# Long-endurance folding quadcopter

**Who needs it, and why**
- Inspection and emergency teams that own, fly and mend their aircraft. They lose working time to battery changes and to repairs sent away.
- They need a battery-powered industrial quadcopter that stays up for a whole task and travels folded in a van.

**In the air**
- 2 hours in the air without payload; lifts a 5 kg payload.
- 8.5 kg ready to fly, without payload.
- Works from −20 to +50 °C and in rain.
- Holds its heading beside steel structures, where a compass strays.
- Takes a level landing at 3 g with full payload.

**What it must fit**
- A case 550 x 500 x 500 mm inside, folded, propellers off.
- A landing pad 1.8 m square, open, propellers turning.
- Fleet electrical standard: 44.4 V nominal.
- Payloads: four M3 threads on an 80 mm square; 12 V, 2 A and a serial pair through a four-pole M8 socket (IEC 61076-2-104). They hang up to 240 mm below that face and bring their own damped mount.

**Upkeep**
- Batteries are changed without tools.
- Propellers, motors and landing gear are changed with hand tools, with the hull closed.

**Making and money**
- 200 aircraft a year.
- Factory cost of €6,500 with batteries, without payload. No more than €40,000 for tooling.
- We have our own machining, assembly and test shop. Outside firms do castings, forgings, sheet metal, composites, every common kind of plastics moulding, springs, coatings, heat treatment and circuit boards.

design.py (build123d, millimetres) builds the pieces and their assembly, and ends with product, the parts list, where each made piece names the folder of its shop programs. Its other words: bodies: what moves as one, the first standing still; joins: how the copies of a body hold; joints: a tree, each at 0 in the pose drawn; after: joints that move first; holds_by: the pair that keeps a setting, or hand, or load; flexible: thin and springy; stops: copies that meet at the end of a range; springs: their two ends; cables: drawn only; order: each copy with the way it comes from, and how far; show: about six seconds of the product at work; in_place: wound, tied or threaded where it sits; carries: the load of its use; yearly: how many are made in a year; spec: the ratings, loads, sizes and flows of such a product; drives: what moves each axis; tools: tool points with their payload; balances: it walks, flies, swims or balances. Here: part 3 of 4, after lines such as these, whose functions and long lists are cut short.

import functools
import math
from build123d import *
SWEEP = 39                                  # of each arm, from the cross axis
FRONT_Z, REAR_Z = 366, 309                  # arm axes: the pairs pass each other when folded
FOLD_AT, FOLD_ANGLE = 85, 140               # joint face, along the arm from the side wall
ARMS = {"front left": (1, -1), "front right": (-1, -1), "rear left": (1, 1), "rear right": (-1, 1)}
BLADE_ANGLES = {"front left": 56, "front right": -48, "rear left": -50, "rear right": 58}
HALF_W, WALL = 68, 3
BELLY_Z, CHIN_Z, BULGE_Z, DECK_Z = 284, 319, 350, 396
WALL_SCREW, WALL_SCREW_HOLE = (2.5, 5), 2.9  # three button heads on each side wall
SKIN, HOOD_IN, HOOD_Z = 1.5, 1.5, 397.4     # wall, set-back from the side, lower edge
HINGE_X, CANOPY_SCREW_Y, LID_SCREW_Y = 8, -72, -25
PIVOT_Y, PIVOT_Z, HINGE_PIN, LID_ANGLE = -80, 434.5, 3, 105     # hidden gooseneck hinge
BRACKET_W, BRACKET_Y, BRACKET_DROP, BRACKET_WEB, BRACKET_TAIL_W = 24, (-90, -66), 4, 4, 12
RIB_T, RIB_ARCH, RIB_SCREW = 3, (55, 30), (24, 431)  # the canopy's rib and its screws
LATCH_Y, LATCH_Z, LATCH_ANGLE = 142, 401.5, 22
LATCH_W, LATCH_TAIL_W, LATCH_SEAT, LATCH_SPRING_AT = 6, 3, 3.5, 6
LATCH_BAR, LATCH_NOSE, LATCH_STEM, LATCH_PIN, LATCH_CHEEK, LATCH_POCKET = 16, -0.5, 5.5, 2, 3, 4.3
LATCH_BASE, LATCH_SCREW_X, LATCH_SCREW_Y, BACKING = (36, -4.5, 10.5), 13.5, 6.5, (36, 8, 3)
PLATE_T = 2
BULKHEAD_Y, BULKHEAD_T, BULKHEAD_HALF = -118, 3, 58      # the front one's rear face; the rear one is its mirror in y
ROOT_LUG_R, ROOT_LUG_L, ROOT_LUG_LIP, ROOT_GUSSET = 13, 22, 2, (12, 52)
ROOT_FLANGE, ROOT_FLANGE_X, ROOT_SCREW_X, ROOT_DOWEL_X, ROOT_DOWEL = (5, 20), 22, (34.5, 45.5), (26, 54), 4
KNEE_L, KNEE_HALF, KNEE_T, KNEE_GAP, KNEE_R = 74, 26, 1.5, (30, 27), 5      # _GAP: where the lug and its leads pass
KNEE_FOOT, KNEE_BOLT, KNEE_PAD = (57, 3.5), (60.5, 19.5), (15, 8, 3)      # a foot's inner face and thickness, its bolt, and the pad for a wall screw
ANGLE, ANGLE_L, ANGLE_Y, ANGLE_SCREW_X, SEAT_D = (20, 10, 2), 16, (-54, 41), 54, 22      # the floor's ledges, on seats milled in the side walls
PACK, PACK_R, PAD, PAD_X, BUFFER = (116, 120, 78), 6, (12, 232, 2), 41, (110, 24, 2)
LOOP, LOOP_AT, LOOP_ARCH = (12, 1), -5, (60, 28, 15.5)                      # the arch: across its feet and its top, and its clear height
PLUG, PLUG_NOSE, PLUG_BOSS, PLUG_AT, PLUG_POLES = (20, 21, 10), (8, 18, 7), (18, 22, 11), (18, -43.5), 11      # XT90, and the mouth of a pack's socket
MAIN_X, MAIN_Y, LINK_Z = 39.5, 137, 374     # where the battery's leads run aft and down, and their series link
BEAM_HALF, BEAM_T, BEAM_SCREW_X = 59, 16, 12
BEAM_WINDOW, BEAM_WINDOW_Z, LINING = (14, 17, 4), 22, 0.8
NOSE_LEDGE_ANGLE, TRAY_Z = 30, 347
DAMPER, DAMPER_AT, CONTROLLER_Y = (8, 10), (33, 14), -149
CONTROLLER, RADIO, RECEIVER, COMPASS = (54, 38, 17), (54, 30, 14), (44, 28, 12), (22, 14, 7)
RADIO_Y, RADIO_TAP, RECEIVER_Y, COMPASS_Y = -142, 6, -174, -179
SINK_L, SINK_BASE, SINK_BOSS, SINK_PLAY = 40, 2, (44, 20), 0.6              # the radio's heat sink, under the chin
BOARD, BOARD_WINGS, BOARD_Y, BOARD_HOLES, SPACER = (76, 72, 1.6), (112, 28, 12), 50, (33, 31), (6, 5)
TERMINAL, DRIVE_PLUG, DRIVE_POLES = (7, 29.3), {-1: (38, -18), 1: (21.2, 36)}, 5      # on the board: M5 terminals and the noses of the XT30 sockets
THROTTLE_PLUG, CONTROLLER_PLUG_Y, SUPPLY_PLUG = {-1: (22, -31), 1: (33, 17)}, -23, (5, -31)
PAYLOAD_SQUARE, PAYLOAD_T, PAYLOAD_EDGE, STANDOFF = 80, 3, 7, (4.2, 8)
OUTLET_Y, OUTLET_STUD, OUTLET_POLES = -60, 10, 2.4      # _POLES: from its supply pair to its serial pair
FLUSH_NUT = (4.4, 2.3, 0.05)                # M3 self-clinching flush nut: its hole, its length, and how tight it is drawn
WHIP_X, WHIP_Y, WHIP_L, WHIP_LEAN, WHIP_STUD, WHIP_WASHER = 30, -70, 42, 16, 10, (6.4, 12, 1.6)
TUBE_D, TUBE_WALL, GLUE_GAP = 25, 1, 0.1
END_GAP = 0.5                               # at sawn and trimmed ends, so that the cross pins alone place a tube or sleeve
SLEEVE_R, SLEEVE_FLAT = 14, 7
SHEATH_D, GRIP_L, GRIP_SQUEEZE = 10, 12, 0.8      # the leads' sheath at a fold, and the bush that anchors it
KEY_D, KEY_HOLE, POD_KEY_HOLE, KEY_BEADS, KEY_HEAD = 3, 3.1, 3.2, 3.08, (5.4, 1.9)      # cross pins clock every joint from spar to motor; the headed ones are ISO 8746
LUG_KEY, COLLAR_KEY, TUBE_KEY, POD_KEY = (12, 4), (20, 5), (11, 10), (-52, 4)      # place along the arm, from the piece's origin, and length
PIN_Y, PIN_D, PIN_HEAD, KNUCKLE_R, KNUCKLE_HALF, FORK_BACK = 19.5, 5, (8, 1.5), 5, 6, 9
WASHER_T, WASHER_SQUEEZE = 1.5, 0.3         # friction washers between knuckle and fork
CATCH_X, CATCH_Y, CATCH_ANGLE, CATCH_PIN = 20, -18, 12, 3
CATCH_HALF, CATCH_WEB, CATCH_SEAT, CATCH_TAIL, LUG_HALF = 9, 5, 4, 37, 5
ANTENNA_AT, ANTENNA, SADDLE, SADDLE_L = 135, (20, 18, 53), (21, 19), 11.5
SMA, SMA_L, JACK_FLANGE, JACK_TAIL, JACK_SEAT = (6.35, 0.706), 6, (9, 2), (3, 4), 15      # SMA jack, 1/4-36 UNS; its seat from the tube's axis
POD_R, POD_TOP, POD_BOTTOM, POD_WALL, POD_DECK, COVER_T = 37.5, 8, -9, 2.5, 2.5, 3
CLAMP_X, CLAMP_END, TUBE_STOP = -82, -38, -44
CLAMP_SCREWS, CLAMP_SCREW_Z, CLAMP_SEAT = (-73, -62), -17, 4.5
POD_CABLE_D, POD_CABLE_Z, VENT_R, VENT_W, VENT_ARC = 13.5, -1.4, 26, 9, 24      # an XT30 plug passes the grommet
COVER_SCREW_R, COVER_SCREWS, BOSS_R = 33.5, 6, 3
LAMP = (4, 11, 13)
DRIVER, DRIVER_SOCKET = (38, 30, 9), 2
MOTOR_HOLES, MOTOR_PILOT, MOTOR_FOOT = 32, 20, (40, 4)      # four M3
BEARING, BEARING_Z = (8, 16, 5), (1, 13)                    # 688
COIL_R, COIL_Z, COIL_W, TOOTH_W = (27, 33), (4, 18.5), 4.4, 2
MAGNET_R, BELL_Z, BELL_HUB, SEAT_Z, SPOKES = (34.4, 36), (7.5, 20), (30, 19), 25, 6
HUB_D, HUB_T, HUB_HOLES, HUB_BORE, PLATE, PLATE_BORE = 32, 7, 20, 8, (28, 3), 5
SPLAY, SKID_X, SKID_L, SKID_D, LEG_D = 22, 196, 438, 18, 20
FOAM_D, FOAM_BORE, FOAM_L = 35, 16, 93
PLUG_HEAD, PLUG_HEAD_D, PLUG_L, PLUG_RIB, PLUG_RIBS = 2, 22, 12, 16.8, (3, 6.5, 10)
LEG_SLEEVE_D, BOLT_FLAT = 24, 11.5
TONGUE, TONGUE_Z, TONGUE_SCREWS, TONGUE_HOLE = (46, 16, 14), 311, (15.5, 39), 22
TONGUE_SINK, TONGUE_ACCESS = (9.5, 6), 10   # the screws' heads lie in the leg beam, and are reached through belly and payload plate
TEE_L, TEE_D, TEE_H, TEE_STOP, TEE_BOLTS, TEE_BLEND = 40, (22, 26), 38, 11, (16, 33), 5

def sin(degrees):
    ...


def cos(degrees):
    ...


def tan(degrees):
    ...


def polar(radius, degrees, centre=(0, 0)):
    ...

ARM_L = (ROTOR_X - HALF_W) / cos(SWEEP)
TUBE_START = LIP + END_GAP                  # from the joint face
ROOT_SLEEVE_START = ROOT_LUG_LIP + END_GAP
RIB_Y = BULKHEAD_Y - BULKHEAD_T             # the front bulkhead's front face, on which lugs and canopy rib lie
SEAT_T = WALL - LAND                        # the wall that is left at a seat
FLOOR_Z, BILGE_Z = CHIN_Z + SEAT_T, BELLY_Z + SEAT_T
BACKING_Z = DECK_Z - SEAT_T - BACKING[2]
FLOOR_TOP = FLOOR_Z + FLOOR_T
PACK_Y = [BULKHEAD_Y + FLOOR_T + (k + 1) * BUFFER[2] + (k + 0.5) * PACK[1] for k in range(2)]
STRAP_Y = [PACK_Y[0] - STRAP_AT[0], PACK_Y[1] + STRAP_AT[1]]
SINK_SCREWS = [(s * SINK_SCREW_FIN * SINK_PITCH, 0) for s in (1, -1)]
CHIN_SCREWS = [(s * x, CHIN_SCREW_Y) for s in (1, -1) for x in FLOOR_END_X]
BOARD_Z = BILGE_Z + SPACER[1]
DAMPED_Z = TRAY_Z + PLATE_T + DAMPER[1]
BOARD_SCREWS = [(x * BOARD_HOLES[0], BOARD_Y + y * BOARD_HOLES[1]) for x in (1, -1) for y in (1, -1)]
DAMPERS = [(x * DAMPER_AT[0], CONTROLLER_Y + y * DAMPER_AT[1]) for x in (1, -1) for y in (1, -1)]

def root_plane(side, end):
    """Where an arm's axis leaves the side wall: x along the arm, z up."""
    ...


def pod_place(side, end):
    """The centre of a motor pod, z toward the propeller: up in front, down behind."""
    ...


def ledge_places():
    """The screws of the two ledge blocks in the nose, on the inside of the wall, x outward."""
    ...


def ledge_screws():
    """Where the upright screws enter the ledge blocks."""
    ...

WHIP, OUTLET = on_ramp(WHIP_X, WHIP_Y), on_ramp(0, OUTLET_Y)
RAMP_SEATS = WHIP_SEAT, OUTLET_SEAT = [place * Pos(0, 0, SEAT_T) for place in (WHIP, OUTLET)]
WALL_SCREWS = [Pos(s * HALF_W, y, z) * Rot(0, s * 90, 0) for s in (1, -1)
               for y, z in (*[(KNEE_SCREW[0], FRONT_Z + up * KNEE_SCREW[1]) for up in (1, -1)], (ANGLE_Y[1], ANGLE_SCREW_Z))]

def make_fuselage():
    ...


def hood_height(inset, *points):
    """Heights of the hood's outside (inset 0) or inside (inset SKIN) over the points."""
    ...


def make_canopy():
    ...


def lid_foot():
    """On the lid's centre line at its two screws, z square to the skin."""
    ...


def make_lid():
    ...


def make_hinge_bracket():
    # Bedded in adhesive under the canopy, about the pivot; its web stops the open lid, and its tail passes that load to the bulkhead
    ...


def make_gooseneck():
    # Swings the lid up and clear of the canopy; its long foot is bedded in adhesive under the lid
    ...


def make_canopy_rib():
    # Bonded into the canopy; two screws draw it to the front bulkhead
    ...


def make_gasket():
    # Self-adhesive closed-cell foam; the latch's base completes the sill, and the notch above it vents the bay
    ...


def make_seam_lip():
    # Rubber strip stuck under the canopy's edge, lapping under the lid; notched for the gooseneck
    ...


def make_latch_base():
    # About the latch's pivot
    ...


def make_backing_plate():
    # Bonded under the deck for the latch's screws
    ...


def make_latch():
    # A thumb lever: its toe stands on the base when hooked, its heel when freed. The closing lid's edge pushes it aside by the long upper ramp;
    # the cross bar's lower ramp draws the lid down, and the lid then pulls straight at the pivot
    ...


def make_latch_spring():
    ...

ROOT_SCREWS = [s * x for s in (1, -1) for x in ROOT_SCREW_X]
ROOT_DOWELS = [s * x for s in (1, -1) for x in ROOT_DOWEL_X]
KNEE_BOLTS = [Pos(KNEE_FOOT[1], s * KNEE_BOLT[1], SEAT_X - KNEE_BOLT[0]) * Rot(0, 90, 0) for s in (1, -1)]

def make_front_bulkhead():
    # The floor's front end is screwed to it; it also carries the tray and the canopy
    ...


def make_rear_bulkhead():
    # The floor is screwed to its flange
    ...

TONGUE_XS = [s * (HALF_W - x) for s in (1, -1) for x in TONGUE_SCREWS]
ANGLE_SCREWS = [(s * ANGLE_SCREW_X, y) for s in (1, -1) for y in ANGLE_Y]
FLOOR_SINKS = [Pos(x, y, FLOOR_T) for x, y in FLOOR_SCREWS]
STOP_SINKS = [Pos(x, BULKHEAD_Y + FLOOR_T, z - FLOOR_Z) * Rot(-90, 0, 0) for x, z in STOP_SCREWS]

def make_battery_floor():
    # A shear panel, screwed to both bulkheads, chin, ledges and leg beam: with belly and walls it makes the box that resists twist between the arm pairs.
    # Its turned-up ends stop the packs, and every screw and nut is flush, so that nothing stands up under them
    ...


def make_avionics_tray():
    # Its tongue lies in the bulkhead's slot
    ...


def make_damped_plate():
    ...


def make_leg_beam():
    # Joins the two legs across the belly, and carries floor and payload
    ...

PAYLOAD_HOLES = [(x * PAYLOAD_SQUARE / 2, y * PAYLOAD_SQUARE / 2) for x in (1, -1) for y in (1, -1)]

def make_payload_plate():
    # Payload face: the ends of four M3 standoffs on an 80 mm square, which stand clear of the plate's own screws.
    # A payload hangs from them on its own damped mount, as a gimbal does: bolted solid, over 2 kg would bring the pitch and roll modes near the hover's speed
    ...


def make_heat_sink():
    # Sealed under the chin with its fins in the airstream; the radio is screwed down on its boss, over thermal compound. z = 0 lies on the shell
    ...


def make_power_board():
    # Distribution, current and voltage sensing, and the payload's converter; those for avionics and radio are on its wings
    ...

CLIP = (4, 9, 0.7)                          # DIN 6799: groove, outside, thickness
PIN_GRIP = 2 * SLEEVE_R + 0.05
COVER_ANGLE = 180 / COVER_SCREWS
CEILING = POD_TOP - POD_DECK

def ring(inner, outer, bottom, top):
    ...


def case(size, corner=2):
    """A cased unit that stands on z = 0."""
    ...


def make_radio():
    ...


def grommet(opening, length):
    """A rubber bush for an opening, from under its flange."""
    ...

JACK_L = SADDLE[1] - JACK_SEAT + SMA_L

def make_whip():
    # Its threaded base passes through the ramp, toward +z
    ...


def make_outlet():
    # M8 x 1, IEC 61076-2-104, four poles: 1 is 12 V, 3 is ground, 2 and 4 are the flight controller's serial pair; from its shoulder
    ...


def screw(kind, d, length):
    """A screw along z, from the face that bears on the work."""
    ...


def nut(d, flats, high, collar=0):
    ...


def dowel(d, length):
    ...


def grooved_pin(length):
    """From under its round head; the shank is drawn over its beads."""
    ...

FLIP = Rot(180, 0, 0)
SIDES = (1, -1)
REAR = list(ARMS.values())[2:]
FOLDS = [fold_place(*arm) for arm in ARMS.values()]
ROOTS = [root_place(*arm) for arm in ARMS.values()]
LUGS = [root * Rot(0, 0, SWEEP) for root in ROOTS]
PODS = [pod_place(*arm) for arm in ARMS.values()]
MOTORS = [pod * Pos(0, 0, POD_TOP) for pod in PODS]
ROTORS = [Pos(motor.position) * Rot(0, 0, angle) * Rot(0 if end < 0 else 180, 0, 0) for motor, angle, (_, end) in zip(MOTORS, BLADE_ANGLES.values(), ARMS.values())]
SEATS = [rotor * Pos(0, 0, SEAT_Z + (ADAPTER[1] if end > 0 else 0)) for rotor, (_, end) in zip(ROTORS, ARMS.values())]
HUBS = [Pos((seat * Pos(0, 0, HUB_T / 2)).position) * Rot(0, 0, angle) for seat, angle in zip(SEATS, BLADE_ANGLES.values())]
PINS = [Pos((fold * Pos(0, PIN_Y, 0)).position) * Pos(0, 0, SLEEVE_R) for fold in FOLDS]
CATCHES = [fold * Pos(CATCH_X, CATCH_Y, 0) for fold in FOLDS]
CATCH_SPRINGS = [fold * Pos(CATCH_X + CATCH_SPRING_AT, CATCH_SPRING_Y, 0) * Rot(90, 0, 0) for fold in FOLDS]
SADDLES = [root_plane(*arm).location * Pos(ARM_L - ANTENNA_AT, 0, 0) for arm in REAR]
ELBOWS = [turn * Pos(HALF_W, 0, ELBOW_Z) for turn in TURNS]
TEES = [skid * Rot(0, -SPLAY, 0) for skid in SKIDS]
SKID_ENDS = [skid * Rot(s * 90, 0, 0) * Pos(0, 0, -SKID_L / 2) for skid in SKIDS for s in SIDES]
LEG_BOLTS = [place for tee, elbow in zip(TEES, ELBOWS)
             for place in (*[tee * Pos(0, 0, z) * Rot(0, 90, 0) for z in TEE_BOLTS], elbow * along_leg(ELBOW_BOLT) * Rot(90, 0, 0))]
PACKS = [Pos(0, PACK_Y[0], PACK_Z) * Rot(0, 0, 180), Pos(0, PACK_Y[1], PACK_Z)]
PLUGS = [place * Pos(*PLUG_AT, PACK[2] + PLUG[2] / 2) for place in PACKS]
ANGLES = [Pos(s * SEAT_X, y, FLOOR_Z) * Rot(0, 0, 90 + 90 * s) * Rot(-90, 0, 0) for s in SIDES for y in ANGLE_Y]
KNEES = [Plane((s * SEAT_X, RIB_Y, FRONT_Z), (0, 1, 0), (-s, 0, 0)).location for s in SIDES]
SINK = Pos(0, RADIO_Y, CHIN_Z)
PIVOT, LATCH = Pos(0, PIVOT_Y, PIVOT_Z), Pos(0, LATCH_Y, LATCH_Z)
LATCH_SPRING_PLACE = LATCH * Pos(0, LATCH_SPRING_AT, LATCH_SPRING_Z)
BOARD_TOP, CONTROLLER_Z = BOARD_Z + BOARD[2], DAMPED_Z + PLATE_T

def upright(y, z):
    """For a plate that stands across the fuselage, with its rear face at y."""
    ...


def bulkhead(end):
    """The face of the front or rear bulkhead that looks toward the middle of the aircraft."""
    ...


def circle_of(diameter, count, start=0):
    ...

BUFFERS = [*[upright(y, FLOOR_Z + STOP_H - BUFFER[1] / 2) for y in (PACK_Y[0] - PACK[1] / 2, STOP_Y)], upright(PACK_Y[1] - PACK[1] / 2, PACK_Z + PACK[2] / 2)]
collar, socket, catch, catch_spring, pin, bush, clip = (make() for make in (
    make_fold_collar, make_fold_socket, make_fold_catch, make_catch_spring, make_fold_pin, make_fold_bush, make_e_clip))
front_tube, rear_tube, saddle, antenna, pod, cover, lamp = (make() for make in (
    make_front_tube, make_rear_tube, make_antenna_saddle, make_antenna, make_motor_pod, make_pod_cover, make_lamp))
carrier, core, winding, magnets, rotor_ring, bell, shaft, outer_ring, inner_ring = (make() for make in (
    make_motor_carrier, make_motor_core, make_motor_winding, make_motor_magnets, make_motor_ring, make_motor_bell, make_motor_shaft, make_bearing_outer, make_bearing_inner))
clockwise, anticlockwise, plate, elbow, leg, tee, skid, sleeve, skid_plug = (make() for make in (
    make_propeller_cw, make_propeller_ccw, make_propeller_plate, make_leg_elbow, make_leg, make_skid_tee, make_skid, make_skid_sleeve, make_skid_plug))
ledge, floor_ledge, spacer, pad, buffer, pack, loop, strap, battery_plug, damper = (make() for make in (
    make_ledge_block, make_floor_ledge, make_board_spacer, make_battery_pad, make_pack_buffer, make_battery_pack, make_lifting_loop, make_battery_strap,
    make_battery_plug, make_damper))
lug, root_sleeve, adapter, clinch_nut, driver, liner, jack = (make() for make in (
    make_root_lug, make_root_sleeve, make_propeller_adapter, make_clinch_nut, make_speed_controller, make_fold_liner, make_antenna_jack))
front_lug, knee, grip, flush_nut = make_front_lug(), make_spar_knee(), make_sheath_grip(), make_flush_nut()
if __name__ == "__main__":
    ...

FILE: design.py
    catch_pin, root_dowel, tube_key = dowel(CATCH_PIN, 2 * CATCH_HALF), dowel(ROOT_DOWEL, BULKHEAD_T + ROOT_FLANGE[0]), dowel(KEY_D, TUBE_KEY[1])
    lug_key, collar_key, pod_key = (grooved_pin(length) for _, length in (LUG_KEY, COLLAR_KEY, POD_KEY))
    locknut, standoff, friction_washer = nut(3, 5.5, 2.4, 1.6), ring(1.5, STANDOFF[0] / 2, 0, STANDOFF[1]), ring(PIN_D / 2, KNUCKLE_R, 0, WASHER_T)
    beam_grommet, pod_grommet = grommet(RectangleRounded(*BEAM_WINDOW), BEAM_T), grommet(Circle(POD_CABLE_D / 2), -TUBE_STOP - POD_R + POD_WALL)
    button = {length: screw("button", 3, length) for length in (4, 5, 6, 8, 16, 22, 30)}
    cap = {length: screw("cap", 3, length) for length in (6, 8, 12)}
    sunk, wall_screw = {length: screw("sunk", 3, length) for length in (6, 8)}, screw("button", *WALL_SCREW)
    cover_screw, root_screw, tongue_screw, payload_screw = screw("sunk", 2.5, 8), screw("sunk", 4, 8), screw("cap", 5, 25), screw("button", 4, 16)

    assembly = Compound(children=[
        Location() * make_fuselage(),  # Fuselage-1
        Location() * make_canopy(),  # Canopy-1
        Location() * make_lid(),  # Lid-1
        Pos(0, 0, DECK_Z) * make_gasket(),  # Gasket-1
        Location() * make_seam_lip(),  # Seam lip-1
        upright(RIB_Y, HOOD_Z) * make_canopy_rib(),  # Canopy rib-1
        *[upright(BULKHEAD_Y, RIB_SCREW[1]) * Pos(s * RIB_SCREW[0], 0, 0) * FLIP * button[6] for s in SIDES],  # Rib screw
        PIVOT * make_hinge_bracket(),  # Hinge bracket-1
        PIVOT * make_gooseneck(),  # Gooseneck-1
        PIVOT * Rot(0, 90, 0) * Pos(0, 0, -BRACKET_W / 2) * dowel(HINGE_PIN, BRACKET_W),  # Hinge pin-1
        *[Pos(s * HINGE_X, CANOPY_SCREW_Y, hood_height(0, (HINGE_X - 2, CANOPY_SCREW_Y))[0]) * button[8] for s in SIDES],  # Canopy screw
        *[lid_foot() * Pos(s * HINGE_X, 0, 0) * button[6] for s in SIDES],  # Lid screw
        LATCH * make_latch_base(),  # Latch base-1

        LATCH * make_latch(),  # Latch-1
        LATCH * Rot(0, 90, 0) * Pos(0, 0, -LATCH_BAR / 2) * dowel(LATCH_PIN, LATCH_BAR),  # Latch pin-1
        LATCH_SPRING_PLACE * make_latch_spring(),  # Latch spring-1
        *[LATCH * Pos(s * LATCH_SCREW_X, LATCH_SCREW_Y, -LATCH_SEAT) * button[8] for s in SIDES],  # Latch screw
        Pos(0, LATCH_Y + LATCH_SCREW_Y, BACKING_Z) * make_backing_plate(),  # Backing plate-1

        bulkhead(-1) * make_front_bulkhead(),  # Front bulkhead-1
        bulkhead(1) * make_rear_bulkhead(),  # Rear bulkhead-1
        *[place * front_lug for place in LUGS[:2]],  # Front lug
        *[place * lug for place in LUGS[2:]],  # Root lug
        *[place * Pos(ROOT_SLEEVE_START, 0, 0) * Rot(0, 90, 0) * root_sleeve for place in ROOTS],  # Root sleeve
        *[place * Pos(LUG_KEY[0], ROOT_LUG_R, 0) * Rot(-90, 0, 0) * lug_key for place in ROOTS],  # Lug pin
        *[bulkhead(end) * Pos(end * x, z, 0) * FLIP * root_dowel for end, z in ((-1, FRONT_Z), (1, REAR_Z)) for x in ROOT_DOWELS],  # Root dowel
        *[bulkhead(end) * Pos(x, z, 0) * root_screw for end, z in ((-1, FRONT_Z), (1, REAR_Z)) for x in ROOT_SCREWS],  # Root screw
        *[place * knee for place in KNEES],  # Spar knee
        *[place * at * button[8] for place in KNEES for at in KNEE_BOLTS],  # Knee bolt
        *[place * wall_screw for place in WALL_SCREWS],  # Wall screw
        Pos(0, 0, BILGE_Z) * make_leg_beam(),  # Leg beam-1
        upright(BEAM_T / 2, BILGE_Z + BEAM_WINDOW_Z) * beam_grommet,  # Beam grommet-1
        *[place * ledge for place in ledge_places()],  # Ledge block
        *[place * Pos(WALL, 0, 0) * Rot(0, 90, 0) * button[8] for place in ledge_places()],  # Ledge screw
        *[place * floor_ledge for place in ANGLES],  # Floor ledge
        *[Pos(x, y, FLOOR_Z - ANGLE[2]) * FLIP * clinch_nut for x, y in ANGLE_SCREWS],  # Ledge nut
        Pos(0, 0, BELLY_Z - PAYLOAD_T) * make_payload_plate(),  # Payload plate-1
        *[Pos(s * BEAM_SCREW_X, 0, BELLY_Z - PAYLOAD_T) * FLIP * payload_screw for s in SIDES],  # Payload screw
        *[Pos(x, y, BELLY_Z) * FLIP * standoff for x, y in PAYLOAD_HOLES],  # Payload standoff
        OUTLET * make_outlet(),  # Payload outlet-1
        OUTLET_SEAT * nut(8, 13, 4),  # Outlet nut-1
        *[Pos(x, y, BILGE_Z) * spacer for x, y in BOARD_SCREWS],  # Board spacer
        Pos(0, BOARD_Y, BOARD_Z) * make_power_board(),  # Power board-1
        *[Pos(x, y, BOARD_TOP) * cap[12] for x, y in BOARD_SCREWS],  # Board screw
        WHIP * make_whip(),  # Whip antenna-1
        WHIP_SEAT * ring(WHIP_WASHER[0] / 2, WHIP_WASHER[1] / 2, 0, WHIP_WASHER[2]),  # Whip washer-1
        WHIP_SEAT * Pos(0, 0, WHIP_WASHER[2]) * nut(6, 10, 5.2, 1.8),  # Whip nut-1

        Pos(0, 0, FLOOR_Z) * make_battery_floor(),  # Battery floor-1
        *[Pos(0, 0, FLOOR_Z) * at * sunk[8] for at in FLOOR_SINKS],  # Floor screw
        *[Pos(0, 0, FLOOR_Z) * at * sunk[6] for at in STOP_SINKS],  # Stop screw
        *[Pos(x, y, FLOOR_Z) * flush_nut for x, y in CHIN_SCREWS],  # Floor nut
        *[Pos(x, y, CHIN_Z) * FLIP * button[4] for x, y in CHIN_SCREWS],  # Chin screw
        *[Pos(s * PAD_X, sum(PACK_Y) / 2, FLOOR_TOP) * pad for s in SIDES],  # Battery pad
        *[place * buffer for place in BUFFERS],  # Pack buffer
        *[place * pack for place in PACKS],  # Battery pack
        *[place * Pos(0, LOOP_AT, 0) * loop for place in PACKS],  # Lifting loop
        *[place * battery_plug for place in PLUGS],  # Battery plug
        *[Pos(0, y, FLOOR_Z) * strap for y in STRAP_Y],  # Battery strap

        SINK * make_heat_sink(),  # Heat sink-1
        SINK * Pos(0, 0, SEAT_T) * make_radio(),  # Radio-1
        *[SINK * Pos(x, y, -SINK_BASE) * FLIP * cap[8] for x, y in SINK_SCREWS],  # Radio screw
        Pos(0, RECEIVER_Y, FLOOR_Z) * case(RECEIVER),  # Satellite receiver-1
        Pos(0, 0, TRAY_Z) * make_avionics_tray(),  # Avionics tray-1
        *[Pos(x, y, TRAY_Z + PLATE_T) * button[8] for x, y in ledge_screws()],  # Tray screw
        *[Pos(x, y, TRAY_Z + PLATE_T) * damper for x, y in DAMPERS],  # Damper
        *[Pos(x, y, 0) * end * button[5] for end in (Pos(0, 0, TRAY_Z) * FLIP, Pos(0, 0, CONTROLLER_Z)) for x, y in DAMPERS],  # Damper screw
        Pos(0, CONTROLLER_Y, DAMPED_Z) * make_damped_plate(),  # Damped plate-1
        Pos(0, CONTROLLER_Y, CONTROLLER_Z) * case(CONTROLLER),  # Flight controller-1
        Pos(0, COMPASS_Y, TRAY_Z + PLATE_T) * case(COMPASS),  # Compass-1

        *[place * elbow for place in ELBOWS],  # Leg elbow
        *[Pos(x, 0, BILGE_Z + TONGUE_SINK[1]) * FLIP * tongue_screw for x in TONGUE_XS],  # Tongue screw
        *[place * Pos(0, 0, TEE_STOP) * leg for place in TEES],  # Leg
        *[place * tee for place in TEES],  # Skid tee
        *[place * Pos(0, 0, BOLT_FLAT) * button[30] for place in LEG_BOLTS],  # Leg bolt
        *[place * FLIP * Pos(0, 0, BOLT_FLAT) * locknut for place in LEG_BOLTS],  # Leg nut
        *[place * Pos(0, 0, PLUG_HEAD) * skid for place in SKID_ENDS[::2]],  # Skid
        *[place * Pos(0, 0, PLUG_HEAD) * skid_plug for place in SKID_ENDS],  # Skid plug
        *[place * Pos(0, 0, PLUG_HEAD) * sleeve for place in SKID_ENDS],  # Skid sleeve

        *[place * collar for place in FOLDS],  # Fold collar
        *[place * Pos(-COLLAR_KEY[0], SLEEVE_R, 0) * Rot(-90, 0, 0) * collar_key for place in FOLDS],  # Collar pin
        *[place * Rot(0, s * 90, 0) * liner for place in FOLDS for s in (-1, 1)],  # Fold liner
        *[place * Pos(-TUBE_START, 0, 0) * Rot(0, -90, 0) * grip for place in FOLDS],  # Sheath grip
        *[place * pin for place in PINS],  # Fold pin
        *[place * Pos(0, 0, -PIN_GRIP - CLIP[2] - 0.025) * clip for place in PINS],  # Fold clip
        *[place * socket for place in FOLDS],  # Fold socket
        *[place * Pos(0, PIN_Y, 0) * end * Pos(0, 0, -KNUCKLE_HALF) * bush for place in FOLDS for end in (Location(), FLIP)],  # Fold bush
        *[place * Pos(0, PIN_Y, 0) * end * Pos(0, 0, KNUCKLE_HALF) * friction_washer for place in FOLDS for end in (Location(), FLIP)],  # Friction washer
        *[place * Pos(TUBE_KEY[0], TUBE_WALL - TUBE_D / 2, 0) * Rot(90, 0, 0) * tube_key for place in FOLDS],  # Tube pin
        *[place * catch for place in CATCHES],  # Fold catch
        *[place * Pos(0, 0, -CATCH_HALF) * catch_pin for place in CATCHES],  # Catch pin
        *[place * catch_spring for place in CATCH_SPRINGS],  # Catch spring
        *[place * Pos(TUBE_START, 0, 0) * Rot(0, 90, 0) * front_tube for place in FOLDS[:2]],  # Front tube
        *[root_plane(*arm).location * Pos(FOLD_AT + TUBE_START, 0, 0) * Rot(0, 90, 0) * rear_tube for arm in REAR],  # Rear tube
        *[place * saddle for place in SADDLES],  # Antenna saddle
        *[place * Pos(0, 0, JACK_SEAT) * jack for place in SADDLES],  # Antenna jack
        *[place * Pos(0, 0, SADDLE[1]) * antenna for place in SADDLES],  # Satellite antenna

        *[place * pod for place in PODS],  # Motor pod
        *[place * Pos(TUBE_STOP, 0, POD_CABLE_Z) * Rot(0, 90, 0) * pod_grommet for place in PODS],  # Pod grommet
        *[place * Pos(POD_KEY[0], s * SLEEVE_R, 0) * Rot(-s * 90, 0, 0) * pod_key for place in PODS for s in SIDES],  # Pod pin
        *[place * Pos(x, CLAMP_SEAT, CLAMP_SCREW_Z) * Rot(-90, 0, 0) * cap[12] for place in PODS for x in CLAMP_SCREWS],  # Clamp screw
        *[place * Pos(0, 0, POD_BOTTOM) * cover for place in PODS],  # Pod cover
        *[place * at * Pos(0, 0, POD_BOTTOM - COVER_T) * FLIP * cover_screw for place in PODS for at in circle_of(2 * COVER_SCREW_R, COVER_SCREWS, COVER_ANGLE)],  # Cover screw
        *[place * Pos(0, 0, POD_BOTTOM) * driver for place in PODS],  # Speed controller
        *[place * Pos(0, 0, POD_BOTTOM - COVER_T) * lamp for place in PODS],  # Lamp
        *[place * at * Pos(0, 0, CEILING) * FLIP * cap[6] for place in PODS for at in circle_of(MOTOR_HOLES, 4, 45)],  # Motor screw
        *[place * carrier for place in MOTORS],  # Stator carrier
        *[place * core for place in MOTORS],  # Stator core
        *[place * winding for place in MOTORS],  # Stator winding
        *[place * Pos(0, 0, z) * outer_ring for place in MOTORS for z in BEARING_Z],  # Bearing outer ring
        *[place * Pos(0, 0, z) * inner_ring for place in ROTORS for z in BEARING_Z],  # Bearing inner ring
        *[place * shaft for place in ROTORS],  # Motor shaft
        *[place * bell for place in ROTORS],  # Rotor bell
        *[place * rotor_ring for place in ROTORS],  # Rotor ring
        *[place * magnets for place in ROTORS],  # Rotor magnets
        *[place * clockwise for place in HUBS[::3]],  # Clockwise propeller
        *[place * anticlockwise for place in HUBS[1:3]],  # Anticlockwise propeller
        *[place * Pos(0, 0, SEAT_Z) * adapter for place in ROTORS[2:]],  # Propeller adapter
        *[place * Pos(0, 0, HUB_T) * plate for place in SEATS],  # Propeller plate
        *[place * at * Pos(0, 0, HUB_T + PLATE[1]) * button[16] for place in SEATS[:2] for at in circle_of(HUB_HOLES, 4)],  # Front propeller screw
        *[place * at * Pos(0, 0, HUB_T + PLATE[1]) * button[22] for place in SEATS[2:] for at in circle_of(HUB_HOLES, 4)],  # Rear propeller screw
    ])


# ================================================================ harness

RED, BLACK, GREY = "red rubber", "black rubber", "grey rubber"
MAIN_D, DRIVE_D, SIGNAL_D, COAX_D, PHASE_D, SUPPLY_D, CONTROL_D, WHIP_D, LAMP_D = 5, 3, 1.8, 1.8, 1.8, 2.4, 3.5, 1.2, 1
GAP_X = HALF_W - 5.5                        # the way up between pack and side wall
# The sheath over each fold is close-wound polyethylene spiral wrap, which bends but doesn't shorten. The grip holds it in the root, and it slides in the tube:
# a full fold draws it out by 48 mm and leaves 42 mm in the arm, and as the arm opens it pushes the leads back. From the joint face: its held end, a point that slides, its free end
SHEATH = (-20, 25, 90)
BUNDLE_R, COIL_RADII, COIL_STEP = 3, (3, 5, 7, *[8] * 9, 7, 5, 3), 8.5      # beyond the sheath, loose coils give 75 mm; the leads are bedded in silicone in the pod's grommet
PLUG_H, PAYLOAD_PLUG_H, DRIVE_PLUG_H, TERMINAL_H = 3.6, 7, 2.6, 9      # where the leads leave the board's plugs and ring lugs
LANES = [FRONT_Z - KNEE_HALF - drop for drop in (2.5, 6, 9)]      # along the side walls, under the knees


def xyz(vector):
    return [round(v, 3) + 0.0 for v in vector]


def run(body, corners, radius):
    """The stations of a cable along straights, with each corner rounded."""
    points = [Vector(corner) for corner in corners]
    ways = [(b - a).normalized() for a, b in zip(points, points[1:])]
    stations = [(points[0], ways[0])]
    for corner, before, after in zip(points[1:], ways, ways[1:]):
        back = radius * tan(before.get_angle(after) / 2)
        stations += [(corner - before * back, before), (corner + after * back, after)]
    stations.append((points[-1], ways[-1]))
    kept = [s for k, s in enumerate(stations) if k in (0, len(stations) - 1) or min((s[0] - stations[k - 1][0]).dot(s[1]), (s[0] - points[-1]).length) > 0.5]
    return [[body, xyz(point), xyz(way)] for point, way in kept]


def cable(d, finish, body, *corners):
    return {"d": d, "finish": finish, "through": run(body, corners, 3.3 * d)}


def on_arm(arm, along, radius, clock):
    """A point beside an arm's axis; clock 0 is toward the tail, 90 is up."""
    return root_plane(*arm).from_local_coords((along, arm[0] * radius * cos(clock), radius * sin(clock)))


def arm_cable(d, finish, name, clock, inside, outside):
    """From corners in the fuselage, over the fold and through the coils, to corners at the arm's far end."""
    arm, last = ARMS[name], len(COIL_RADII) - 1
    coil = [on_arm(arm, FOLD_AT + SHEATH[2] + k * COIL_STEP, radius, clock + 90 * k) for k, radius in enumerate(COIL_RADII)]
    ways = [root_plane(*arm).x_dir] + [(on_arm(arm, 0.1 * COIL_STEP, radius, clock + 90 * k + 9) - on_arm(arm, 0, radius, clock + 90 * k)).normalized()
                                       for k, radius in enumerate(COIL_RADII)][1:]
    return {"d": d, "finish": finish, "through": [
        *run("frame", [*inside, on_arm(arm, FOLD_AT + SHEATH[0], BUNDLE_R, clock)], 3.3 * d),
        [name + " arm", xyz(on_arm(arm, FOLD_AT + SHEATH[1], BUNDLE_R, clock)), xyz(ways[0])],
        *[[name + " arm", xyz(point), xyz(way)] for point, way in zip(coil[:last], ways)],
        *run(name + " arm", [coil[last], *outside], 3.3 * d)]}


def up_the_side(side, y, low, high):
    return [(side * GAP_X, y, low), (side * GAP_X, y, high)]


def arm_harness(name):
    """Plus, minus and throttle to a speed controller, in their sheath; from it the motor's phases and the lamp's pair, long enough to lay the cover beside the pod."""
    side, end = arm = ARMS[name]
    (x, y), low = DRIVE_PLUG[end], BOARD_TOP + DRIVE_PLUG_H
    first, second = (RED, BLACK)[::side * end]
    cables = []
    for k, (d, finish, clock) in enumerate(((DRIVE_D, first, 90), (DRIVE_D, second, 0), (SIGNAL_D, GREY, 180))):
        pole = DRIVE_POLES * (0.5 - k)
        throttle = (side * THROTTLE_PLUG[end][0], BOARD_Y + THROTTLE_PLUG[end][1], BOARD_TOP + PLUG_H)
        if end < 0:
            start = [(side * (x + out), BOARD_Y + y + pole, low) for out in (0, 3)] if k < 2 else [throttle, (*throttle[:2], throttle[2] + 8)]
            rise = start[-1][1] - (DRIVE_POLES if k < 2 else 0)      # ahead of the rear ledge
            high = FRONT_Z + 4.5 - 4 * k
            turn = clock if k < 2 else clock + 45     # the throttle pair dips under the others
            entry = on_arm(arm, (GAP_X - HALF_W - BUNDLE_R * cos(turn) * sin(SWEEP)) / cos(SWEEP), BUNDLE_R, turn)
            inside = [*start, *up_the_side(side, rise, start[-1][2], high), (entry.X, entry.Y + 20, high), entry]
        elif k < 2:
            inside = [(side * (x + pole), BOARD_Y + y, low), (side * (x + pole), BOARD_Y + y + 13 - pole, low), on_arm(arm, -14, BUNDLE_R, clock)]
        else:
            inside = [throttle, (*throttle[:2], REAR_Z), on_arm(arm, -18, BUNDLE_R, clock)]
        mouth = on_arm(arm, ARM_L - POD_R + 5, BUNDLE_R, clock + 180) - Vector(0, 0, end * POD_CABLE_Z)
        terminal = on_arm(arm, ARM_L - DRIVER[0] / 2, 2 * BUNDLE_R, clock + 180)
        cables.append(arm_cable(d, finish, name, clock, inside, [mouth, (terminal.X, terminal.Y, on_arm(arm, 0, 0, 0).Z + end * 3)]))
    cables.append({"d": SHEATH_D, "finish": BLACK, "through": [[body, xyz(on_arm(arm, FOLD_AT + along, 0, 0)), xyz(root_plane(*arm).x_dir)]
                                                               for body, along in zip(("frame", name + " arm", name + " arm"), SHEATH)]})
    place = pod_place(*arm)
    for y, radius in ((-2, 25.5), (-4.5, 27.4), (-7, 29.3)):
        round_it = [(DRIVER[0] / 2, y), (radius, y), *[polar(radius / cos(15), angle) for angle in (15, 45, 75)], polar(radius - 1, 122)]
        corners = [*[(*corner, -3) for corner in round_it], (*round_it[-1], POD_TOP + COIL_Z[0] + 1)]
        cables.append(cable(PHASE_D, BLACK, name + " arm", *[(place * Pos(*corner)).position for corner in corners]))
    for z, finish in ((-7.5, RED), (-6, BLACK)):
        loop = [(12, -DRIVER[1] / 2), (12, -19.5), (-14, -19.5), (-14, -26.5), (14, -26.5), (26, -12), (27, 0), (POD_R - LAMP[0], 0)]
        cables.append(cable(LAMP_D, finish, name + " arm", *[(place * Pos(*corner, z)).position for corner in loop]))
    return cables


def antenna_lead(name):
    side, end = arm = ARMS[name]
    low, high, under = BILGE_Z + 10, LANES[1], FLOOR_Z + 5
    inside = [(side * RECEIVER[0] / 2, RECEIVER_Y + 4, under), (side * 36, RECEIVER_Y + 4, under), (side * 58, -143, under),
              *up_the_side(side, -126, high, high)[:1], *up_the_side(side, -34, high, low), (side * GAP_X, 84, low), on_arm(arm, -9, BUNDLE_R, 270)]
    return arm_cable(COAX_D, BLACK, name, 270, inside, [on_arm(arm, ARM_L - ANTENNA_AT, radius, 90) for radius in (BUNDLE_R, JACK_SEAT - JACK_FLANGE[1] - JACK_TAIL[1])])


def battery_leads():
    """From each plug across its pack and aft. The outer leads go on to the power board: red from the front pack's plus pole, black from the rear pack's minus pole.
    The inner ones are the series link, from the front pack's minus to the rear pack's plus: 22.2 + 22.2 = 44.4 V."""
    level, cables, link = BOARD_TOP + TERMINAL_H + MAIN_D / 2, [], []
    for place, side, finish in zip(PLUGS, SIDES, (RED, BLACK)):
        outer, inner = ((place * Pos(-PLUG[0], pole * PLUG_POLES / 2, 0)).position for pole in (side, -side))
        x = side * (MAIN_X + PLUG_POLES / 2)
        cables.append(cable(MAIN_D, finish, "frame", outer, (x, outer.Y, outer.Z), (x, MAIN_Y, outer.Z), (x, MAIN_Y, LINK_Z - 4), (side * 14, MAIN_Y, FLOOR_Z + 10),
                            (side * 14, MAIN_Y, level), (side * TERMINAL[0], BOARD_Y + TERMINAL[1], level)))
        link += [inner, (side * MAIN_X, inner.Y, inner.Z), (side * MAIN_X, MAIN_Y, inner.Z), (side * MAIN_X, MAIN_Y, LINK_Z)][::side]
    return cables + [cable(MAIN_D, RED, "frame", *link)]


def avionics_leads():
    seated, middle, front = BOARD_TOP + PLUG_H, CONTROLLER_Z + 9, CONTROLLER_Y - CONTROLLER[1] / 2
    control_y, (supply_x, supply_y) = BOARD_Y + CONTROLLER_PLUG_Y, (SUPPLY_PLUG[0], BOARD_Y + SUPPLY_PLUG[1])
    high, low, under = seated + 14, seated + 9, FLOOR_Z + 7
    foot, bend = ((WHIP * Pos(0, 0, WHIP_STUD + z)).position for z in (0, 4.4))
    outlet = [(OUTLET * Pos(0, 0, OUTLET_STUD + z)).position for z in (8.5, 0)]
    return [
        cable(CONTROL_D, GREY, "frame", (0, control_y, seated), (0, control_y, high), (0, -29, high), *up_the_side(1, -29, high, LANES[0]),
              (GAP_X, -123, LANES[0]), (59, -140, LANES[0]), (57, -144, middle), (CONTROLLER[0] / 2, CONTROLLER_Y, middle)),
        cable(SUPPLY_D, BLACK, "frame", (supply_x, supply_y, BOARD_TOP + PAYLOAD_PLUG_H), (supply_x, supply_y, low + 2), (2, -10, low - 1), (0, -30, low - 2), *outlet),
        cable(SUPPLY_D, BLACK, "frame", (-supply_x, supply_y, seated), (-supply_x, supply_y, low), (2 - supply_x, -40, low), *up_the_side(-1, -40, low, LANES[2]),
              (-GAP_X, -125, LANES[2]), (2 - GAP_X, -129, under), (-RADIO[0] / 2, -129, under)),
        cable(WHIP_D, BLACK, "frame", foot, bend, *up_the_side(1, bend.Y - 5, bend.Z, LANES[2]), (GAP_X, -125, LANES[2]), (GAP_X - 2, -129, under), (RADIO[0] / 2, -129, under)),
        cable(SIGNAL_D, GREY, "frame", (0, front, middle), (0, COMPASS_Y, middle), (0, COMPASS_Y, TRAY_Z + PLATE_T + COMPASS[2])),
        *[cable(SIGNAL_D, finish, "frame", (x, front, middle), (x, -195, middle), (x, -195, under), (x, RECEIVER_Y - RECEIVER[1] / 2, under))
          for x, finish in ((14, GREY), (-14, BLACK))],
        cable(SIGNAL_D, GREY, "frame", (-24, front, middle), (-24, -190, middle), (-24, -190, under + 4), (-24, RADIO_Y - RADIO[1] / 2, under + 4))]


def payload_lead():
    """The serial pair that commands the payload: from the flight controller along the right wall to the outlet."""
    middle, high = CONTROLLER_Z + 9, BOARD_TOP + PLUG_H + 14
    outlet = [(OUTLET * Pos(-OUTLET_POLES, 0, OUTLET_STUD + z)).position for z in (8.5, 0)]
    return cable(SIGNAL_D, GREY, "frame", (-CONTROLLER[0] / 2, CONTROLLER_Y, middle), (-57, -144, middle), (-59, -140, LANES[0]), (-GAP_X, -123, LANES[0]),
                 *up_the_side(-1, -29, LANES[0], high), (-12, -29, high), *outlet)


# ================================================================ the product


def copies(name, count, group=1):
    """The names of the group-th run of count copies."""
    return [f"{name}-{(group - 1) * count + k + 1}" for k in range(count)]


def way(place, *direction):
    """A direction of a place, in the product's frame."""
    return xyz((place * Pos(*direction)).position - place.position)


def put(names, direction, travel=30):
    return {"put": [names] if isinstance(names, str) else names, "from": list(direction), "travel": travel}


def made(folder, material, finish):
    return {"folder": folder, "material": material, "finish": finish}


def bought(name, grams, material, finish, threads=()):
    return {"bought": name, "grams": grams, "material": material, "finish": finish, **({"threads": list(threads)} if threads else {})}


def standard(name, finish="blackened steel"):
    return {"bought": name, "finish": finish}


def thread(male, d, pitch, at, start, end):
    return {"male": male, "d": d, "pitch": pitch, "from": xyz((*at, start)), "to": xyz((*at, end))}


ABOVE, BELOW, AFT, FORE = (0, 0, 1), (0, 0, -1), (0, 1, 0), (0, -1, 0)
GLOSS, ANODISED, CARBON, MATT = "#08080a paint", "black anodised", "#2b2b2c plastic", "#1b1b1c plastic"
ALLOY, STRONG, LAMINATE = "aluminium 6061-T6", "aluminium 7075-T6", "phenolic laminate"
MOTOR = "brushless outrunner motor 68 x 7, 100 rpm/V, 44.4 V, 26 A peak"
NUMBERS = {name: k + 1 for k, name in enumerate(ARMS)}
TUBES = ["Front tube-1", "Front tube-2", "Rear tube-1", "Rear tube-2"]
LUG_NAMES = ["Front lug-1", "Front lug-2", "Root lug-1", "Root lug-2"]
PROPELLERS = ["Clockwise propeller-1", "Anticlockwise propeller-1", "Anticlockwise propeller-2", "Clockwise propeller-2"]
PEAK_THRUST = 70                            # newtons a rotor
SPIN = dict(zip(ARMS, (-1, 1, 1, -1)))      # 1 is anticlockwise from above
PARKED = {name: (side * end * SWEEP - BLADE_ANGLES[name] + 90) % 180 - 90 for name, (side, end) in ARMS.items()}     # blades in line with the arm


def stator(n):
    return [f"Stator carrier-{n}", f"Stator core-{n}", f"Stator winding-{n}", *copies("Bearing outer ring", 2, n)]


def rotor(n):
    return [f"Motor shaft-{n}", f"Rotor bell-{n}", f"Rotor ring-{n}", f"Rotor magnets-{n}", *copies("Bearing inner ring", 2, n)]


def propeller_screws(n):
    return copies("Front propeller screw", 4, n) if n <= 2 else copies("Rear propeller screw", 4, n - 2)


def adapters(n):
    return [f"Propeller adapter-{n - 2}"] if n > 2 else []


def arm_bodies(name, n):
    aerial = [f"{piece}-{n - 2}" for piece in ("Antenna saddle", "Antenna jack", "Satellite antenna")] if n > 2 else []
    single = [f"{piece}-{n}" for piece in ("Fold socket", "Tube pin", "Catch pin", "Catch spring", "Motor pod", "Pod grommet", "Pod cover", "Speed controller", "Lamp")]
    return {name + " arm": [*single, TUBES[n - 1], *aerial, *[copy for piece in ("Fold bush", "Friction washer", "Clamp screw", "Pod pin") for copy in copies(piece, 2, n)],
                            f"Fold liner-{2 * n}", *copies("Cover screw", COVER_SCREWS, n), *copies("Motor screw", 4, n), *stator(n)],
            name + " catch": [f"Fold catch-{n}"],
            name + " rotor": [*rotor(n), *adapters(n), PROPELLERS[n - 1], f"Propeller plate-{n}", *propeller_screws(n)]}


def arm_joins(n):
    lug, sleeve, collar, socket, pod = LUG_NAMES[n - 1], *(f"{piece}-{n}" for piece in ("Root sleeve", "Fold collar", "Fold socket", "Motor pod"))
    return [[lug, "Front bulkhead-1" if n <= 2 else "Rear bulkhead-1", "glue"], *[[name, lug, "press"] for name in copies("Root dowel", 2, n)],
            *[[sleeve, name, "glue"] for name in (lug, "Fuselage-1", collar, f"Sheath grip-{n}")],
            [f"Lug pin-{n}", lug, "press"], [f"Collar pin-{n}", collar, "press"], *[[name, pod, "press"] for name in copies("Pod pin", 2, n)],
            [f"Tube pin-{n}", socket, "glue"], [TUBES[n - 1], socket, "glue"], [pod, TUBES[n - 1], "clamp"],
            *[[name, socket, "glue"] for name in copies("Fold bush", 2, n) + copies("Friction washer", 2, n)],
            *[[name, piece, "glue"] for name, piece in zip(copies("Fold liner", 2, n), (collar, socket))], [f"Catch pin-{n}", socket, "press"],
            [f"Fold clip-{n}", f"Fold pin-{n}", "snap"], [f"Speed controller-{n}", f"Pod cover-{n}", "glue"], [f"Lamp-{n}", pod, "glue"], [f"Pod grommet-{n}", pod, "glue"],
            *([[f"Antenna saddle-{n - 2}", TUBES[n - 1], "glue"]] if n > 2 else [])]


def arm_joints(name, n):
    fold = FOLDS[n - 1]
    return [{"name": name + " fold", "type": "hinge", "on": "frame", "moves": name + " arm", "at": xyz((fold * Pos(0, PIN_Y, 0)).position), "axis": way(fold, 0, 0, 1),
             "range": [0, FOLD_ANGLE], "after": {name + " catch": CATCH_ANGLE, name + " rotor": PARKED[name]}, "holds_by": [f"Fold catch-{n}", f"Fold collar-{n}"]},
            {"name": name + " catch", "type": "hinge", "on": name + " arm", "moves": name + " catch", "at": xyz(CATCHES[n - 1].position), "axis": way(fold, 0, 0, 1),
             "range": [0, CATCH_ANGLE]},
            {"name": name + " rotor", "type": "hinge", "on": name + " arm", "moves": name + " rotor", "at": xyz(MOTORS[n - 1].position), "axis": [0, 0, 1]}]


def leg_steps(n):
    tee, elbow, bolts = TEES[n - 1], ELBOWS[n - 1], LEG_BOLTS[3 * n - 3:3 * n]
    ends = list(zip(SKID_ENDS[2 * n - 2:2 * n], copies("Skid sleeve", 2, n), copies("Skid plug", 2, n)))
    return [{"group": f"leg {n}", "steps": [
                {"put": [f"Skid-{n}"]}, put(f"Skid tee-{n}", AFT, SKID_L / 2 + TEE_L),
                *[put(name, way(end, 0, 0, -1), FOAM_L + 5) for end, *names in ends for name in names],
                put(f"Leg-{n}", way(tee, 0, 0, 1), 40), put(f"Leg elbow-{n}", way(tee, 0, 0, 1), 45),
                *[put(name, way(place, 0, 0, s), 35) for place, bolt, lock in zip(bolts, copies("Leg bolt", 3, n), copies("Leg nut", 3, n))
                  for name, s in ((bolt, 1), (lock, -1))]]},
            put(f"@leg {n}", way(elbow, 1, 0, 0), TONGUE[0] + 10), put(copies("Tongue screw", 2, n), BELOW, 45)]

def arm_steps(n):
    fold, pod = FOLDS[n - 1], PODS[n - 1]
    outward, lever, under = way(fold, 1, 0, 0), way(fold, 0, -1, 0), way(pod, 0, 0, -1)
    saddle = [{"group": f"saddle {n}", "steps": [{"put": [f"Antenna saddle-{n - 2}"]}, put(f"Antenna jack-{n - 2}", BELOW)]}] if n > 2 else []
    aerial = [put(f"@saddle {n}", ABOVE), put(f"Satellite antenna-{n - 2}", ABOVE)] if n > 2 else []
    return [{"group": f"cover {n}", "steps": [{"put": [f"Pod cover-{n}"]}, put(f"Speed controller-{n}", way(pod, 0, 0, 1))]},
            {"group": f"pod {n}", "steps": [
                {"put": [f"Motor pod-{n}"]}, put(f"Pod grommet-{n}", way(pod, -1, 0, 0), 50), put(stator(n) + rotor(n), way(pod, 0, 0, 1)), put(copies("Motor screw", 4, n), under),
                put(f"Lamp-{n}", under), put(f"@cover {n}", under), put(copies("Cover screw", COVER_SCREWS, n), under)]},
            *saddle,
            {"group": f"arm {n}", "steps": [
                {"put": [f"Fold socket-{n}"]}, *[put(bush, way(fold, 0, 0, s)) for bush, s in zip(copies("Fold bush", 2, n), (-1, 1))],
                *[put(washer, way(fold, 0, 0, s)) for washer, s in zip(copies("Friction washer", 2, n), SIDES)], put(f"Fold liner-{2 * n}", way(fold, -1, 0, 0)),
                put(TUBES[n - 1], outward, 45), put(f"Tube pin-{n}", lever), *aerial,
                put(f"@pod {n}", outward, 45), *[put(pin, way(pod, 0, s, 0), 12) for pin, s in zip(copies("Pod pin", 2, n), SIDES)], put(copies("Clamp screw", 2, n), way(pod, 0, 1, 0))]},
            put(f"@arm {n}", outward), put(f"Fold pin-{n}", ABOVE, 35), put(f"Fold clip-{n}", (-1, 0, 0), 8),
            put(f"Catch spring-{n}", lever), put(f"Fold catch-{n}", lever, 15), put(f"Catch pin-{n}", ABOVE)]


def propeller_steps(n):
    outward = way(PODS[n - 1], 0, 0, 1)
    return [put(names, outward) for names in (*adapters(n), PROPELLERS[n - 1], f"Propeller plate-{n}", propeller_screws(n))]


def root_steps(n):
    """On the bench the dowels are pressed into the lug, and the sleeve is pinned in it; they go into the root from within."""
    root = ROOTS[n - 1]
    return [{"group": f"root {n}", "steps": [{"put": [LUG_NAMES[n - 1]]}, put(copies("Root dowel", 2, n), way(LUGS[n - 1], 0, 1, 0), 12),
                                             put(f"Root sleeve-{n}", way(root, 1, 0, 0)), put(f"Lug pin-{n}", way(root, 0, 1, 0), 12)]},
            {"put": [f"@root {n}"], "path": [way(root, -102, 0, 0), [0, 0, 120]]}]


def spar_steps(name, pair, inward):
    """While the roots' adhesive is wet, the bulkhead slips over their dowels, and its screws draw the lugs to it."""
    return [*root_steps(2 * pair - 1), *root_steps(2 * pair), {"put": [name], "path": [xyz(Vector(inward) * (BULKHEAD_T + 1)), [0, 0, 120]]},
            put(copies("Root screw", 4, pair), inward)]


def knee_steps(n):
    knee = KNEES[n - 1]
    return [{"put": names, "path": [way(knee, aft, 0, 0), way(knee, 0, 0, 16), [0, 0, 100]]}
            for names, aft in (([f"Spar knee-{n}"], KNEE_FOOT[1] + END_GAP), (copies("Knee bolt", 2, n), 12))]


def collar_steps(n):
    outward = way(FOLDS[n - 1], 1, 0, 0)
    return [put(f"Fold collar-{n}", outward, 35), put(f"Collar pin-{n}", way(FOLDS[n - 1], 0, 1, 0), 12), put(f"Sheath grip-{n}", outward),
            put(f"Fold liner-{2 * n - 1}", outward)]


def spring_ends(place, spring, first, second):
    return {"from": [first, xyz(place.position)], "to": [second, xyz((place * Pos(0, 0, spring["fitted_length"])).position)]}


def each(joint, value, names=ARMS):
    return {f"{name} {joint}": value(name) if callable(value) else value for name in names}


product = {
    "name": "Long-endurance folding quadcopter",
    "yearly": 200,
    "pieces": {
        "Fuselage": made("fuselage", "PA6", GLOSS),
        "Canopy": made("canopy", "PC", GLOSS),
        "Lid": made("lid", "PC", GLOSS),
        "Gasket": made("gasket", "foam", "black rubber"),
        "Canopy rib": made("canopy_rib", ALLOY, "aluminium"),
        "Hinge bracket": made("hinge_bracket", ALLOY, ANODISED),
        "Gooseneck": made("gooseneck", STRONG, ANODISED),
        "Latch base": made("latch_base", ALLOY, ANODISED),
        "Backing plate": made("backing_plate", ALLOY, "aluminium"),
        "Latch": made("latch", STRONG, ANODISED),
        "Latch spring": made("latch_spring", "stainless steel 304", "stainless steel"),
        "Front bulkhead": made("front_bulkhead", ALLOY, ANODISED),
        "Rear bulkhead": made("rear_bulkhead", ALLOY, ANODISED),
        "Front lug": made("front_lug", ALLOY, ANODISED),
        "Root lug": made("root_lug", ALLOY, ANODISED),
        "Spar knee": made("spar_knee", ALLOY, ANODISED),
        "Root sleeve": made("root_sleeve", STRONG, ANODISED),
        "Battery floor": made("battery_floor", "aluminium 5052-H32", ANODISED),
        "Floor ledge": made("floor_ledge", "aluminium 6063-T6", ANODISED),
        "Avionics tray": made("avionics_tray", LAMINATE, CARBON),
        "Damped plate": made("damped_plate", LAMINATE, CARBON),
        "Leg beam": made("leg_beam", ALLOY, ANODISED),
        "Ledge block": made("ledge_block", ALLOY, ANODISED),
        "Payload plate": made("payload_plate", ALLOY, ANODISED),
        "Heat sink": made("heat_sink", ALLOY, ANODISED),
        "Battery pad": made("battery_pad", "foam", "black rubber"),
        "Pack buffer": made("pack_buffer", "foam", "black rubber"),
        "Board spacer": made("board_spacer", "acetal (POM)", "white plastic"),
        "Power board": made("power_board", "FR4", "green plastic"),
        "Leg elbow": made("leg_elbow", STRONG, ANODISED),
        "Leg": made("leg", STRONG, ANODISED),
        "Skid tee": made("skid_tee", ALLOY, ANODISED),
        "Skid": made("skid", STRONG, ANODISED),
        "Skid sleeve": made("skid_sleeve", "foam", "black rubber"),
        "Fold collar": made("fold_collar", STRONG, ANODISED),
        "Fold socket": made("fold_socket", STRONG, ANODISED),
        "Fold catch": made("fold_catch", STRONG, ANODISED),
        "Fold pin": made("fold_pin", "stainless steel 420", "stainless steel"),
        "Fold bush": made("fold_bush", "phosphor bronze", "bronze"),
        "Catch spring": made("catch_spring", "stainless steel 304", "stainless steel"),
        "Front tube": made("front_tube", STRONG, GLOSS),
        "Rear tube": made("rear_tube", STRONG, GLOSS),
        "Antenna saddle": made("antenna_saddle", ALLOY, ANODISED),
        "Motor pod": made("motor_pod", ALLOY, ANODISED),
        "Pod cover": made("pod_cover", ALLOY, ANODISED),
        "Propeller plate": made("propeller_plate", ALLOY, ANODISED),
        "Propeller adapter": made("propeller_adapter", ALLOY, ANODISED),

        "Stator carrier": bought(MOTOR, 28, "aluminium", ANODISED, [thread(False, 3, 0.5, polar(MOTOR_HOLES / 2, 45 + 90 * k), 0, MOTOR_FOOT[1]) for k in range(4)]),
        "Stator core": bought(MOTOR, 55, "steel", "blackened steel"),
        "Stator winding": bought(MOTOR, 80, "copper", "#8a2f1c paint"),
        "Bearing outer ring": bought(MOTOR, 2.5, "steel", "steel"),
        "Bearing inner ring": bought(MOTOR, 1.5, "steel", "steel"),
        "Motor shaft": bought(MOTOR, 11, "steel", "steel"),
        "Rotor bell": bought(MOTOR, 16, "aluminium", ANODISED, [thread(False, 3, 0.5, polar(HUB_HOLES / 2, 90 * k), SEAT_Z, BELL_HUB[1]) for k in range(4)]),
        "Rotor ring": bought(MOTOR, 30, "steel", "blackened steel"),
        "Rotor magnets": bought(MOTOR, 22, "steel", "nickel"),
        "Clockwise propeller": bought("balanced carbon propeller 29 x 10.5 inch, clockwise", 100, "carbon fibre", CARBON),
        "Anticlockwise propeller": bought("balanced carbon propeller 29 x 10.5 inch, anticlockwise", 100, "carbon fibre", CARBON),
        "Speed controller": bought("brushless speed controller 12S 40 A, potted, with sockets for all leads and 5 V lamp output", 32, "aluminium", "black plastic"),
        "Lamp": bought("LED position lamp 5 V 0.5 W", 1, "PC", "white plastic"),
        "Battery pack": bought("silicon-anode lithium battery pack 6S 22.2 V 30 Ah with 100 A fuse, protection board, thermistor and XT90-S anti-spark socket", 2450, "PVC", "#2a4f8f plastic"),
        "Lifting loop": {**bought("webbing loop 12 x 400", 4, "fabric", "black rubber"), "flexible": True},
        "Battery strap": {**bought("hook-and-loop battery strap 20 x 500", 10, "fabric", "black rubber"), "flexible": True},
        "Battery plug": bought("XT90 plug 90 A", 9, "PA6", "yellow plastic"),
        "Flight controller": bought("flight controller 5 V 2.5 W with gyros, accelerometers and barometer", 45, "aluminium", "#3a3d42 plastic"),
        "Radio": bought("data and control radio 12 V 6 W", 40, "aluminium", "aluminium", [thread(False, 3, 0.5, at, 0, RADIO_TAP) for at in SINK_SCREWS]),
        "Satellite receiver": bought("dual-antenna satellite receiver 5 V 1 W", 25, "aluminium", "aluminium"),
        "Compass": bought("compass module 5 V 0.05 W", 4, "ABS", "black plastic"),
        "Satellite antenna": bought("helical satellite antenna 20 x 53 with SMA plug", 16, "ABS", MATT, [thread(False, *SMA, (0, 0), 0, SMA_L + 1)]),
        "Antenna jack": bought("SMA bulkhead jack on a coaxial lead with MMCX plug", 3, "brass", "brass", [thread(True, *SMA, (0, 0), 0, JACK_L)]),
        "Whip antenna": bought("whip antenna 42 with bulkhead stud", 5, "brass", MATT, [thread(True, 6, 1, (0, 0), 0, WHIP_STUD)]),
        "Payload outlet": bought("M8 panel socket, 4 poles, 12 V 2 A", 5, "brass", "nickel", [thread(True, 8, 1, (0, 0), 0, OUTLET_STUD)]),
        "Skid plug": bought("ribbed tube insert for 18 x 1 tube", 2.5, "rubber", "#55565a rubber"),
        "Seam lip": bought("self-adhesive EPDM strip 9 x 0.8", 1.5, "rubber", "black rubber"),
        "Catch pin": bought("hardened stainless dowel pin ISO 8734 3 x 18", 1, "stainless steel 420", "stainless steel"),
        "Beam grommet": bought("oblong cable grommet 14 x 17", 0.7, "rubber", "black rubber"),
        "Pod grommet": bought("cable grommet 13.5", 0.5, "rubber", "black rubber"),
        "Fold liner": bought("nylon liner bush 18 x 3", 0.2, "PA6", "black plastic"),
        "Sheath grip": bought("slit cable gland insert 18 x 12, for 10 mm", 2.5, "rubber", "black rubber"),
        "Friction washer": bought("polyurethane washer 10 x 5 x 1.5, 90 Shore A", 0.1, "rubber", "black rubber"),
        **dict.fromkeys(["Lug pin", "Pod pin"], bought("round-head grooved pin ISO 8746 3 x 4", 0.4, "stainless steel 304", "stainless steel")),
        "Collar pin": bought("round-head grooved pin ISO 8746 3 x 5", 0.5, "stainless steel 304", "stainless steel"),
        "Floor nut": bought("self-clinching flush nut M3 for 2.5 mm sheet", 0.2, "stainless steel 304", "stainless steel", [thread(False, 3, 0.5, (0, 0), 0, FLUSH_NUT[1])]),
        "Damper": bought("silicone vibration mount 8 x 10, M3 both ends", 1, "silicone", "#4a7fc1 plastic",
                         [thread(False, 3, 0.5, (0, 0), 0, 4), thread(False, 3, 0.5, (0, 0), DAMPER[1], DAMPER[1] - 4)]),

        **dict.fromkeys(["Rib screw", "Lid screw"], standard("ISO7380 M3x6")),
        **dict.fromkeys(["Canopy screw", "Ledge screw", "Knee bolt", "Tray screw", "Latch screw"], standard("ISO7380 M3x8")),
        **dict.fromkeys(["Board screw", "Clamp screw"], standard("ISO4762 M3x12")),
        "Floor screw": standard("ISO10642 M3x8"),
        "Stop screw": standard("ISO10642 M3x6"),
        "Wall screw": standard("ISO7380 M2.5x5"),
        "Ledge nut": standard("CLINCH M3", "stainless steel"),
        "Payload standoff": standard("STANDOFF M3x8", "stainless steel"),
        "Leg nut": standard("ISO10511 M3"),
        "Outlet nut": standard("ISO4035 M8x1"),
        "Chin screw": standard("ISO7380 M3x4"),
        "Damper screw": standard("ISO7380 M3x5"),
        "Front propeller screw": standard("ISO7380 M3x16", "stainless steel"),
        "Rear propeller screw": standard("ISO7380 M3x22", "stainless steel"),
        "Root screw": standard("ISO10642 M4x8"),
        "Radio screw": standard("ISO4762 M3x8"),
        "Leg bolt": standard("ISO7380 M3x30", "stainless steel"),
        "Payload screw": standard("ISO7380 M4x16"),
        "Motor screw": standard("ISO4762 M3x6"),
        "Tongue screw": standard("ISO4762 M5x25"),
        "Cover screw": standard("ISO10642 M2.5x8"),
        "Whip washer": standard("ISO7089 M6"),
        "Whip nut": standard("ISO7040 M6"),
        "Fold clip": standard("DIN6799 4"),
        "Root dowel": standard("ISO2338 4x8", "stainless steel"),
        "Tube pin": standard("ISO2338 3x10", "stainless steel"),
        "Hinge pin": standard("ISO2338 3x24", "stainless steel"),
        "Latch pin": standard("ISO2338 2x16", "stainless steel"),
    },
    "bodies": {"frame": ["Fuselage-1"], "lid": ["Lid-1", "Gooseneck-1", *copies("Lid screw", 2)], "latch": ["Latch-1"],
               **{body: names for name, n in NUMBERS.items() for body, names in arm_bodies(name, n).items()}},
    "joins": [*[[name, "Fuselage-1", "glue"] for name in ("Leg beam-1", "Rear bulkhead-1", "Backing plate-1", "Gasket-1", "Heat sink-1", "Satellite receiver-1",
                                                           *copies("Spar knee", 2), *copies("Floor ledge", 4))],
              ["Canopy rib-1", "Canopy-1", "glue"], ["Hinge pin-1", "Hinge bracket-1", "press"], ["Latch pin-1", "Latch base-1", "press"],
              ["Flight controller-1", "Damped plate-1", "glue"], ["Compass-1", "Avionics tray-1", "glue"], ["Beam grommet-1", "Leg beam-1", "glue"],
              *[[name, "Battery floor-1", "glue"] for name in copies("Pack buffer", 2)], ["Pack buffer-3", "Battery pack-2", "glue"],
              ["Seam lip-1", "Canopy-1", "glue"], ["Hinge bracket-1", "Canopy-1", "glue"], ["Gooseneck-1", "Lid-1", "glue"],
              *[join for n in range(1, 5) for join in (
                  [f"Floor nut-{n}", "Battery floor-1", "press"], [f"Ledge nut-{n}", f"Floor ledge-{n}", "press"], [f"Payload standoff-{n}", "Payload plate-1", "press"])],
              *[join for n in (1, 2) for join in (
                  [f"Battery pad-{n}", "Battery floor-1", "glue"], [f"Battery strap-{n}", f"Battery pack-{n}", "tie"], [f"Battery strap-{n}", "Battery floor-1", "tie"],
                  [f"Battery plug-{n}", f"Battery pack-{n}", "press"], [f"Lifting loop-{n}", f"Battery pack-{n}", "glue"], [f"Skid tee-{n}", f"Skid-{n}", "glue"],
                  *[[name, f"Skid-{n}", "press"] for name in copies("Skid plug", 2, n) + copies("Skid sleeve", 2, n)])],
              *[join for n in NUMBERS.values() for join in arm_joins(n)]],
    "joints": [*[joint for name, n in NUMBERS.items() for joint in arm_joints(name, n)],
               {"name": "latch", "type": "hinge", "on": "frame", "moves": "latch", "at": xyz(LATCH.position), "axis": [-1, 0, 0], "range": [0, LATCH_ANGLE]},
               {"name": "lid", "type": "hinge", "on": "frame", "moves": "lid", "at": xyz(PIVOT.position), "axis": [1, 0, 0], "range": [0, LID_ANGLE],
                "after": {"latch": LATCH_ANGLE}, "holds_by": "hand"}],
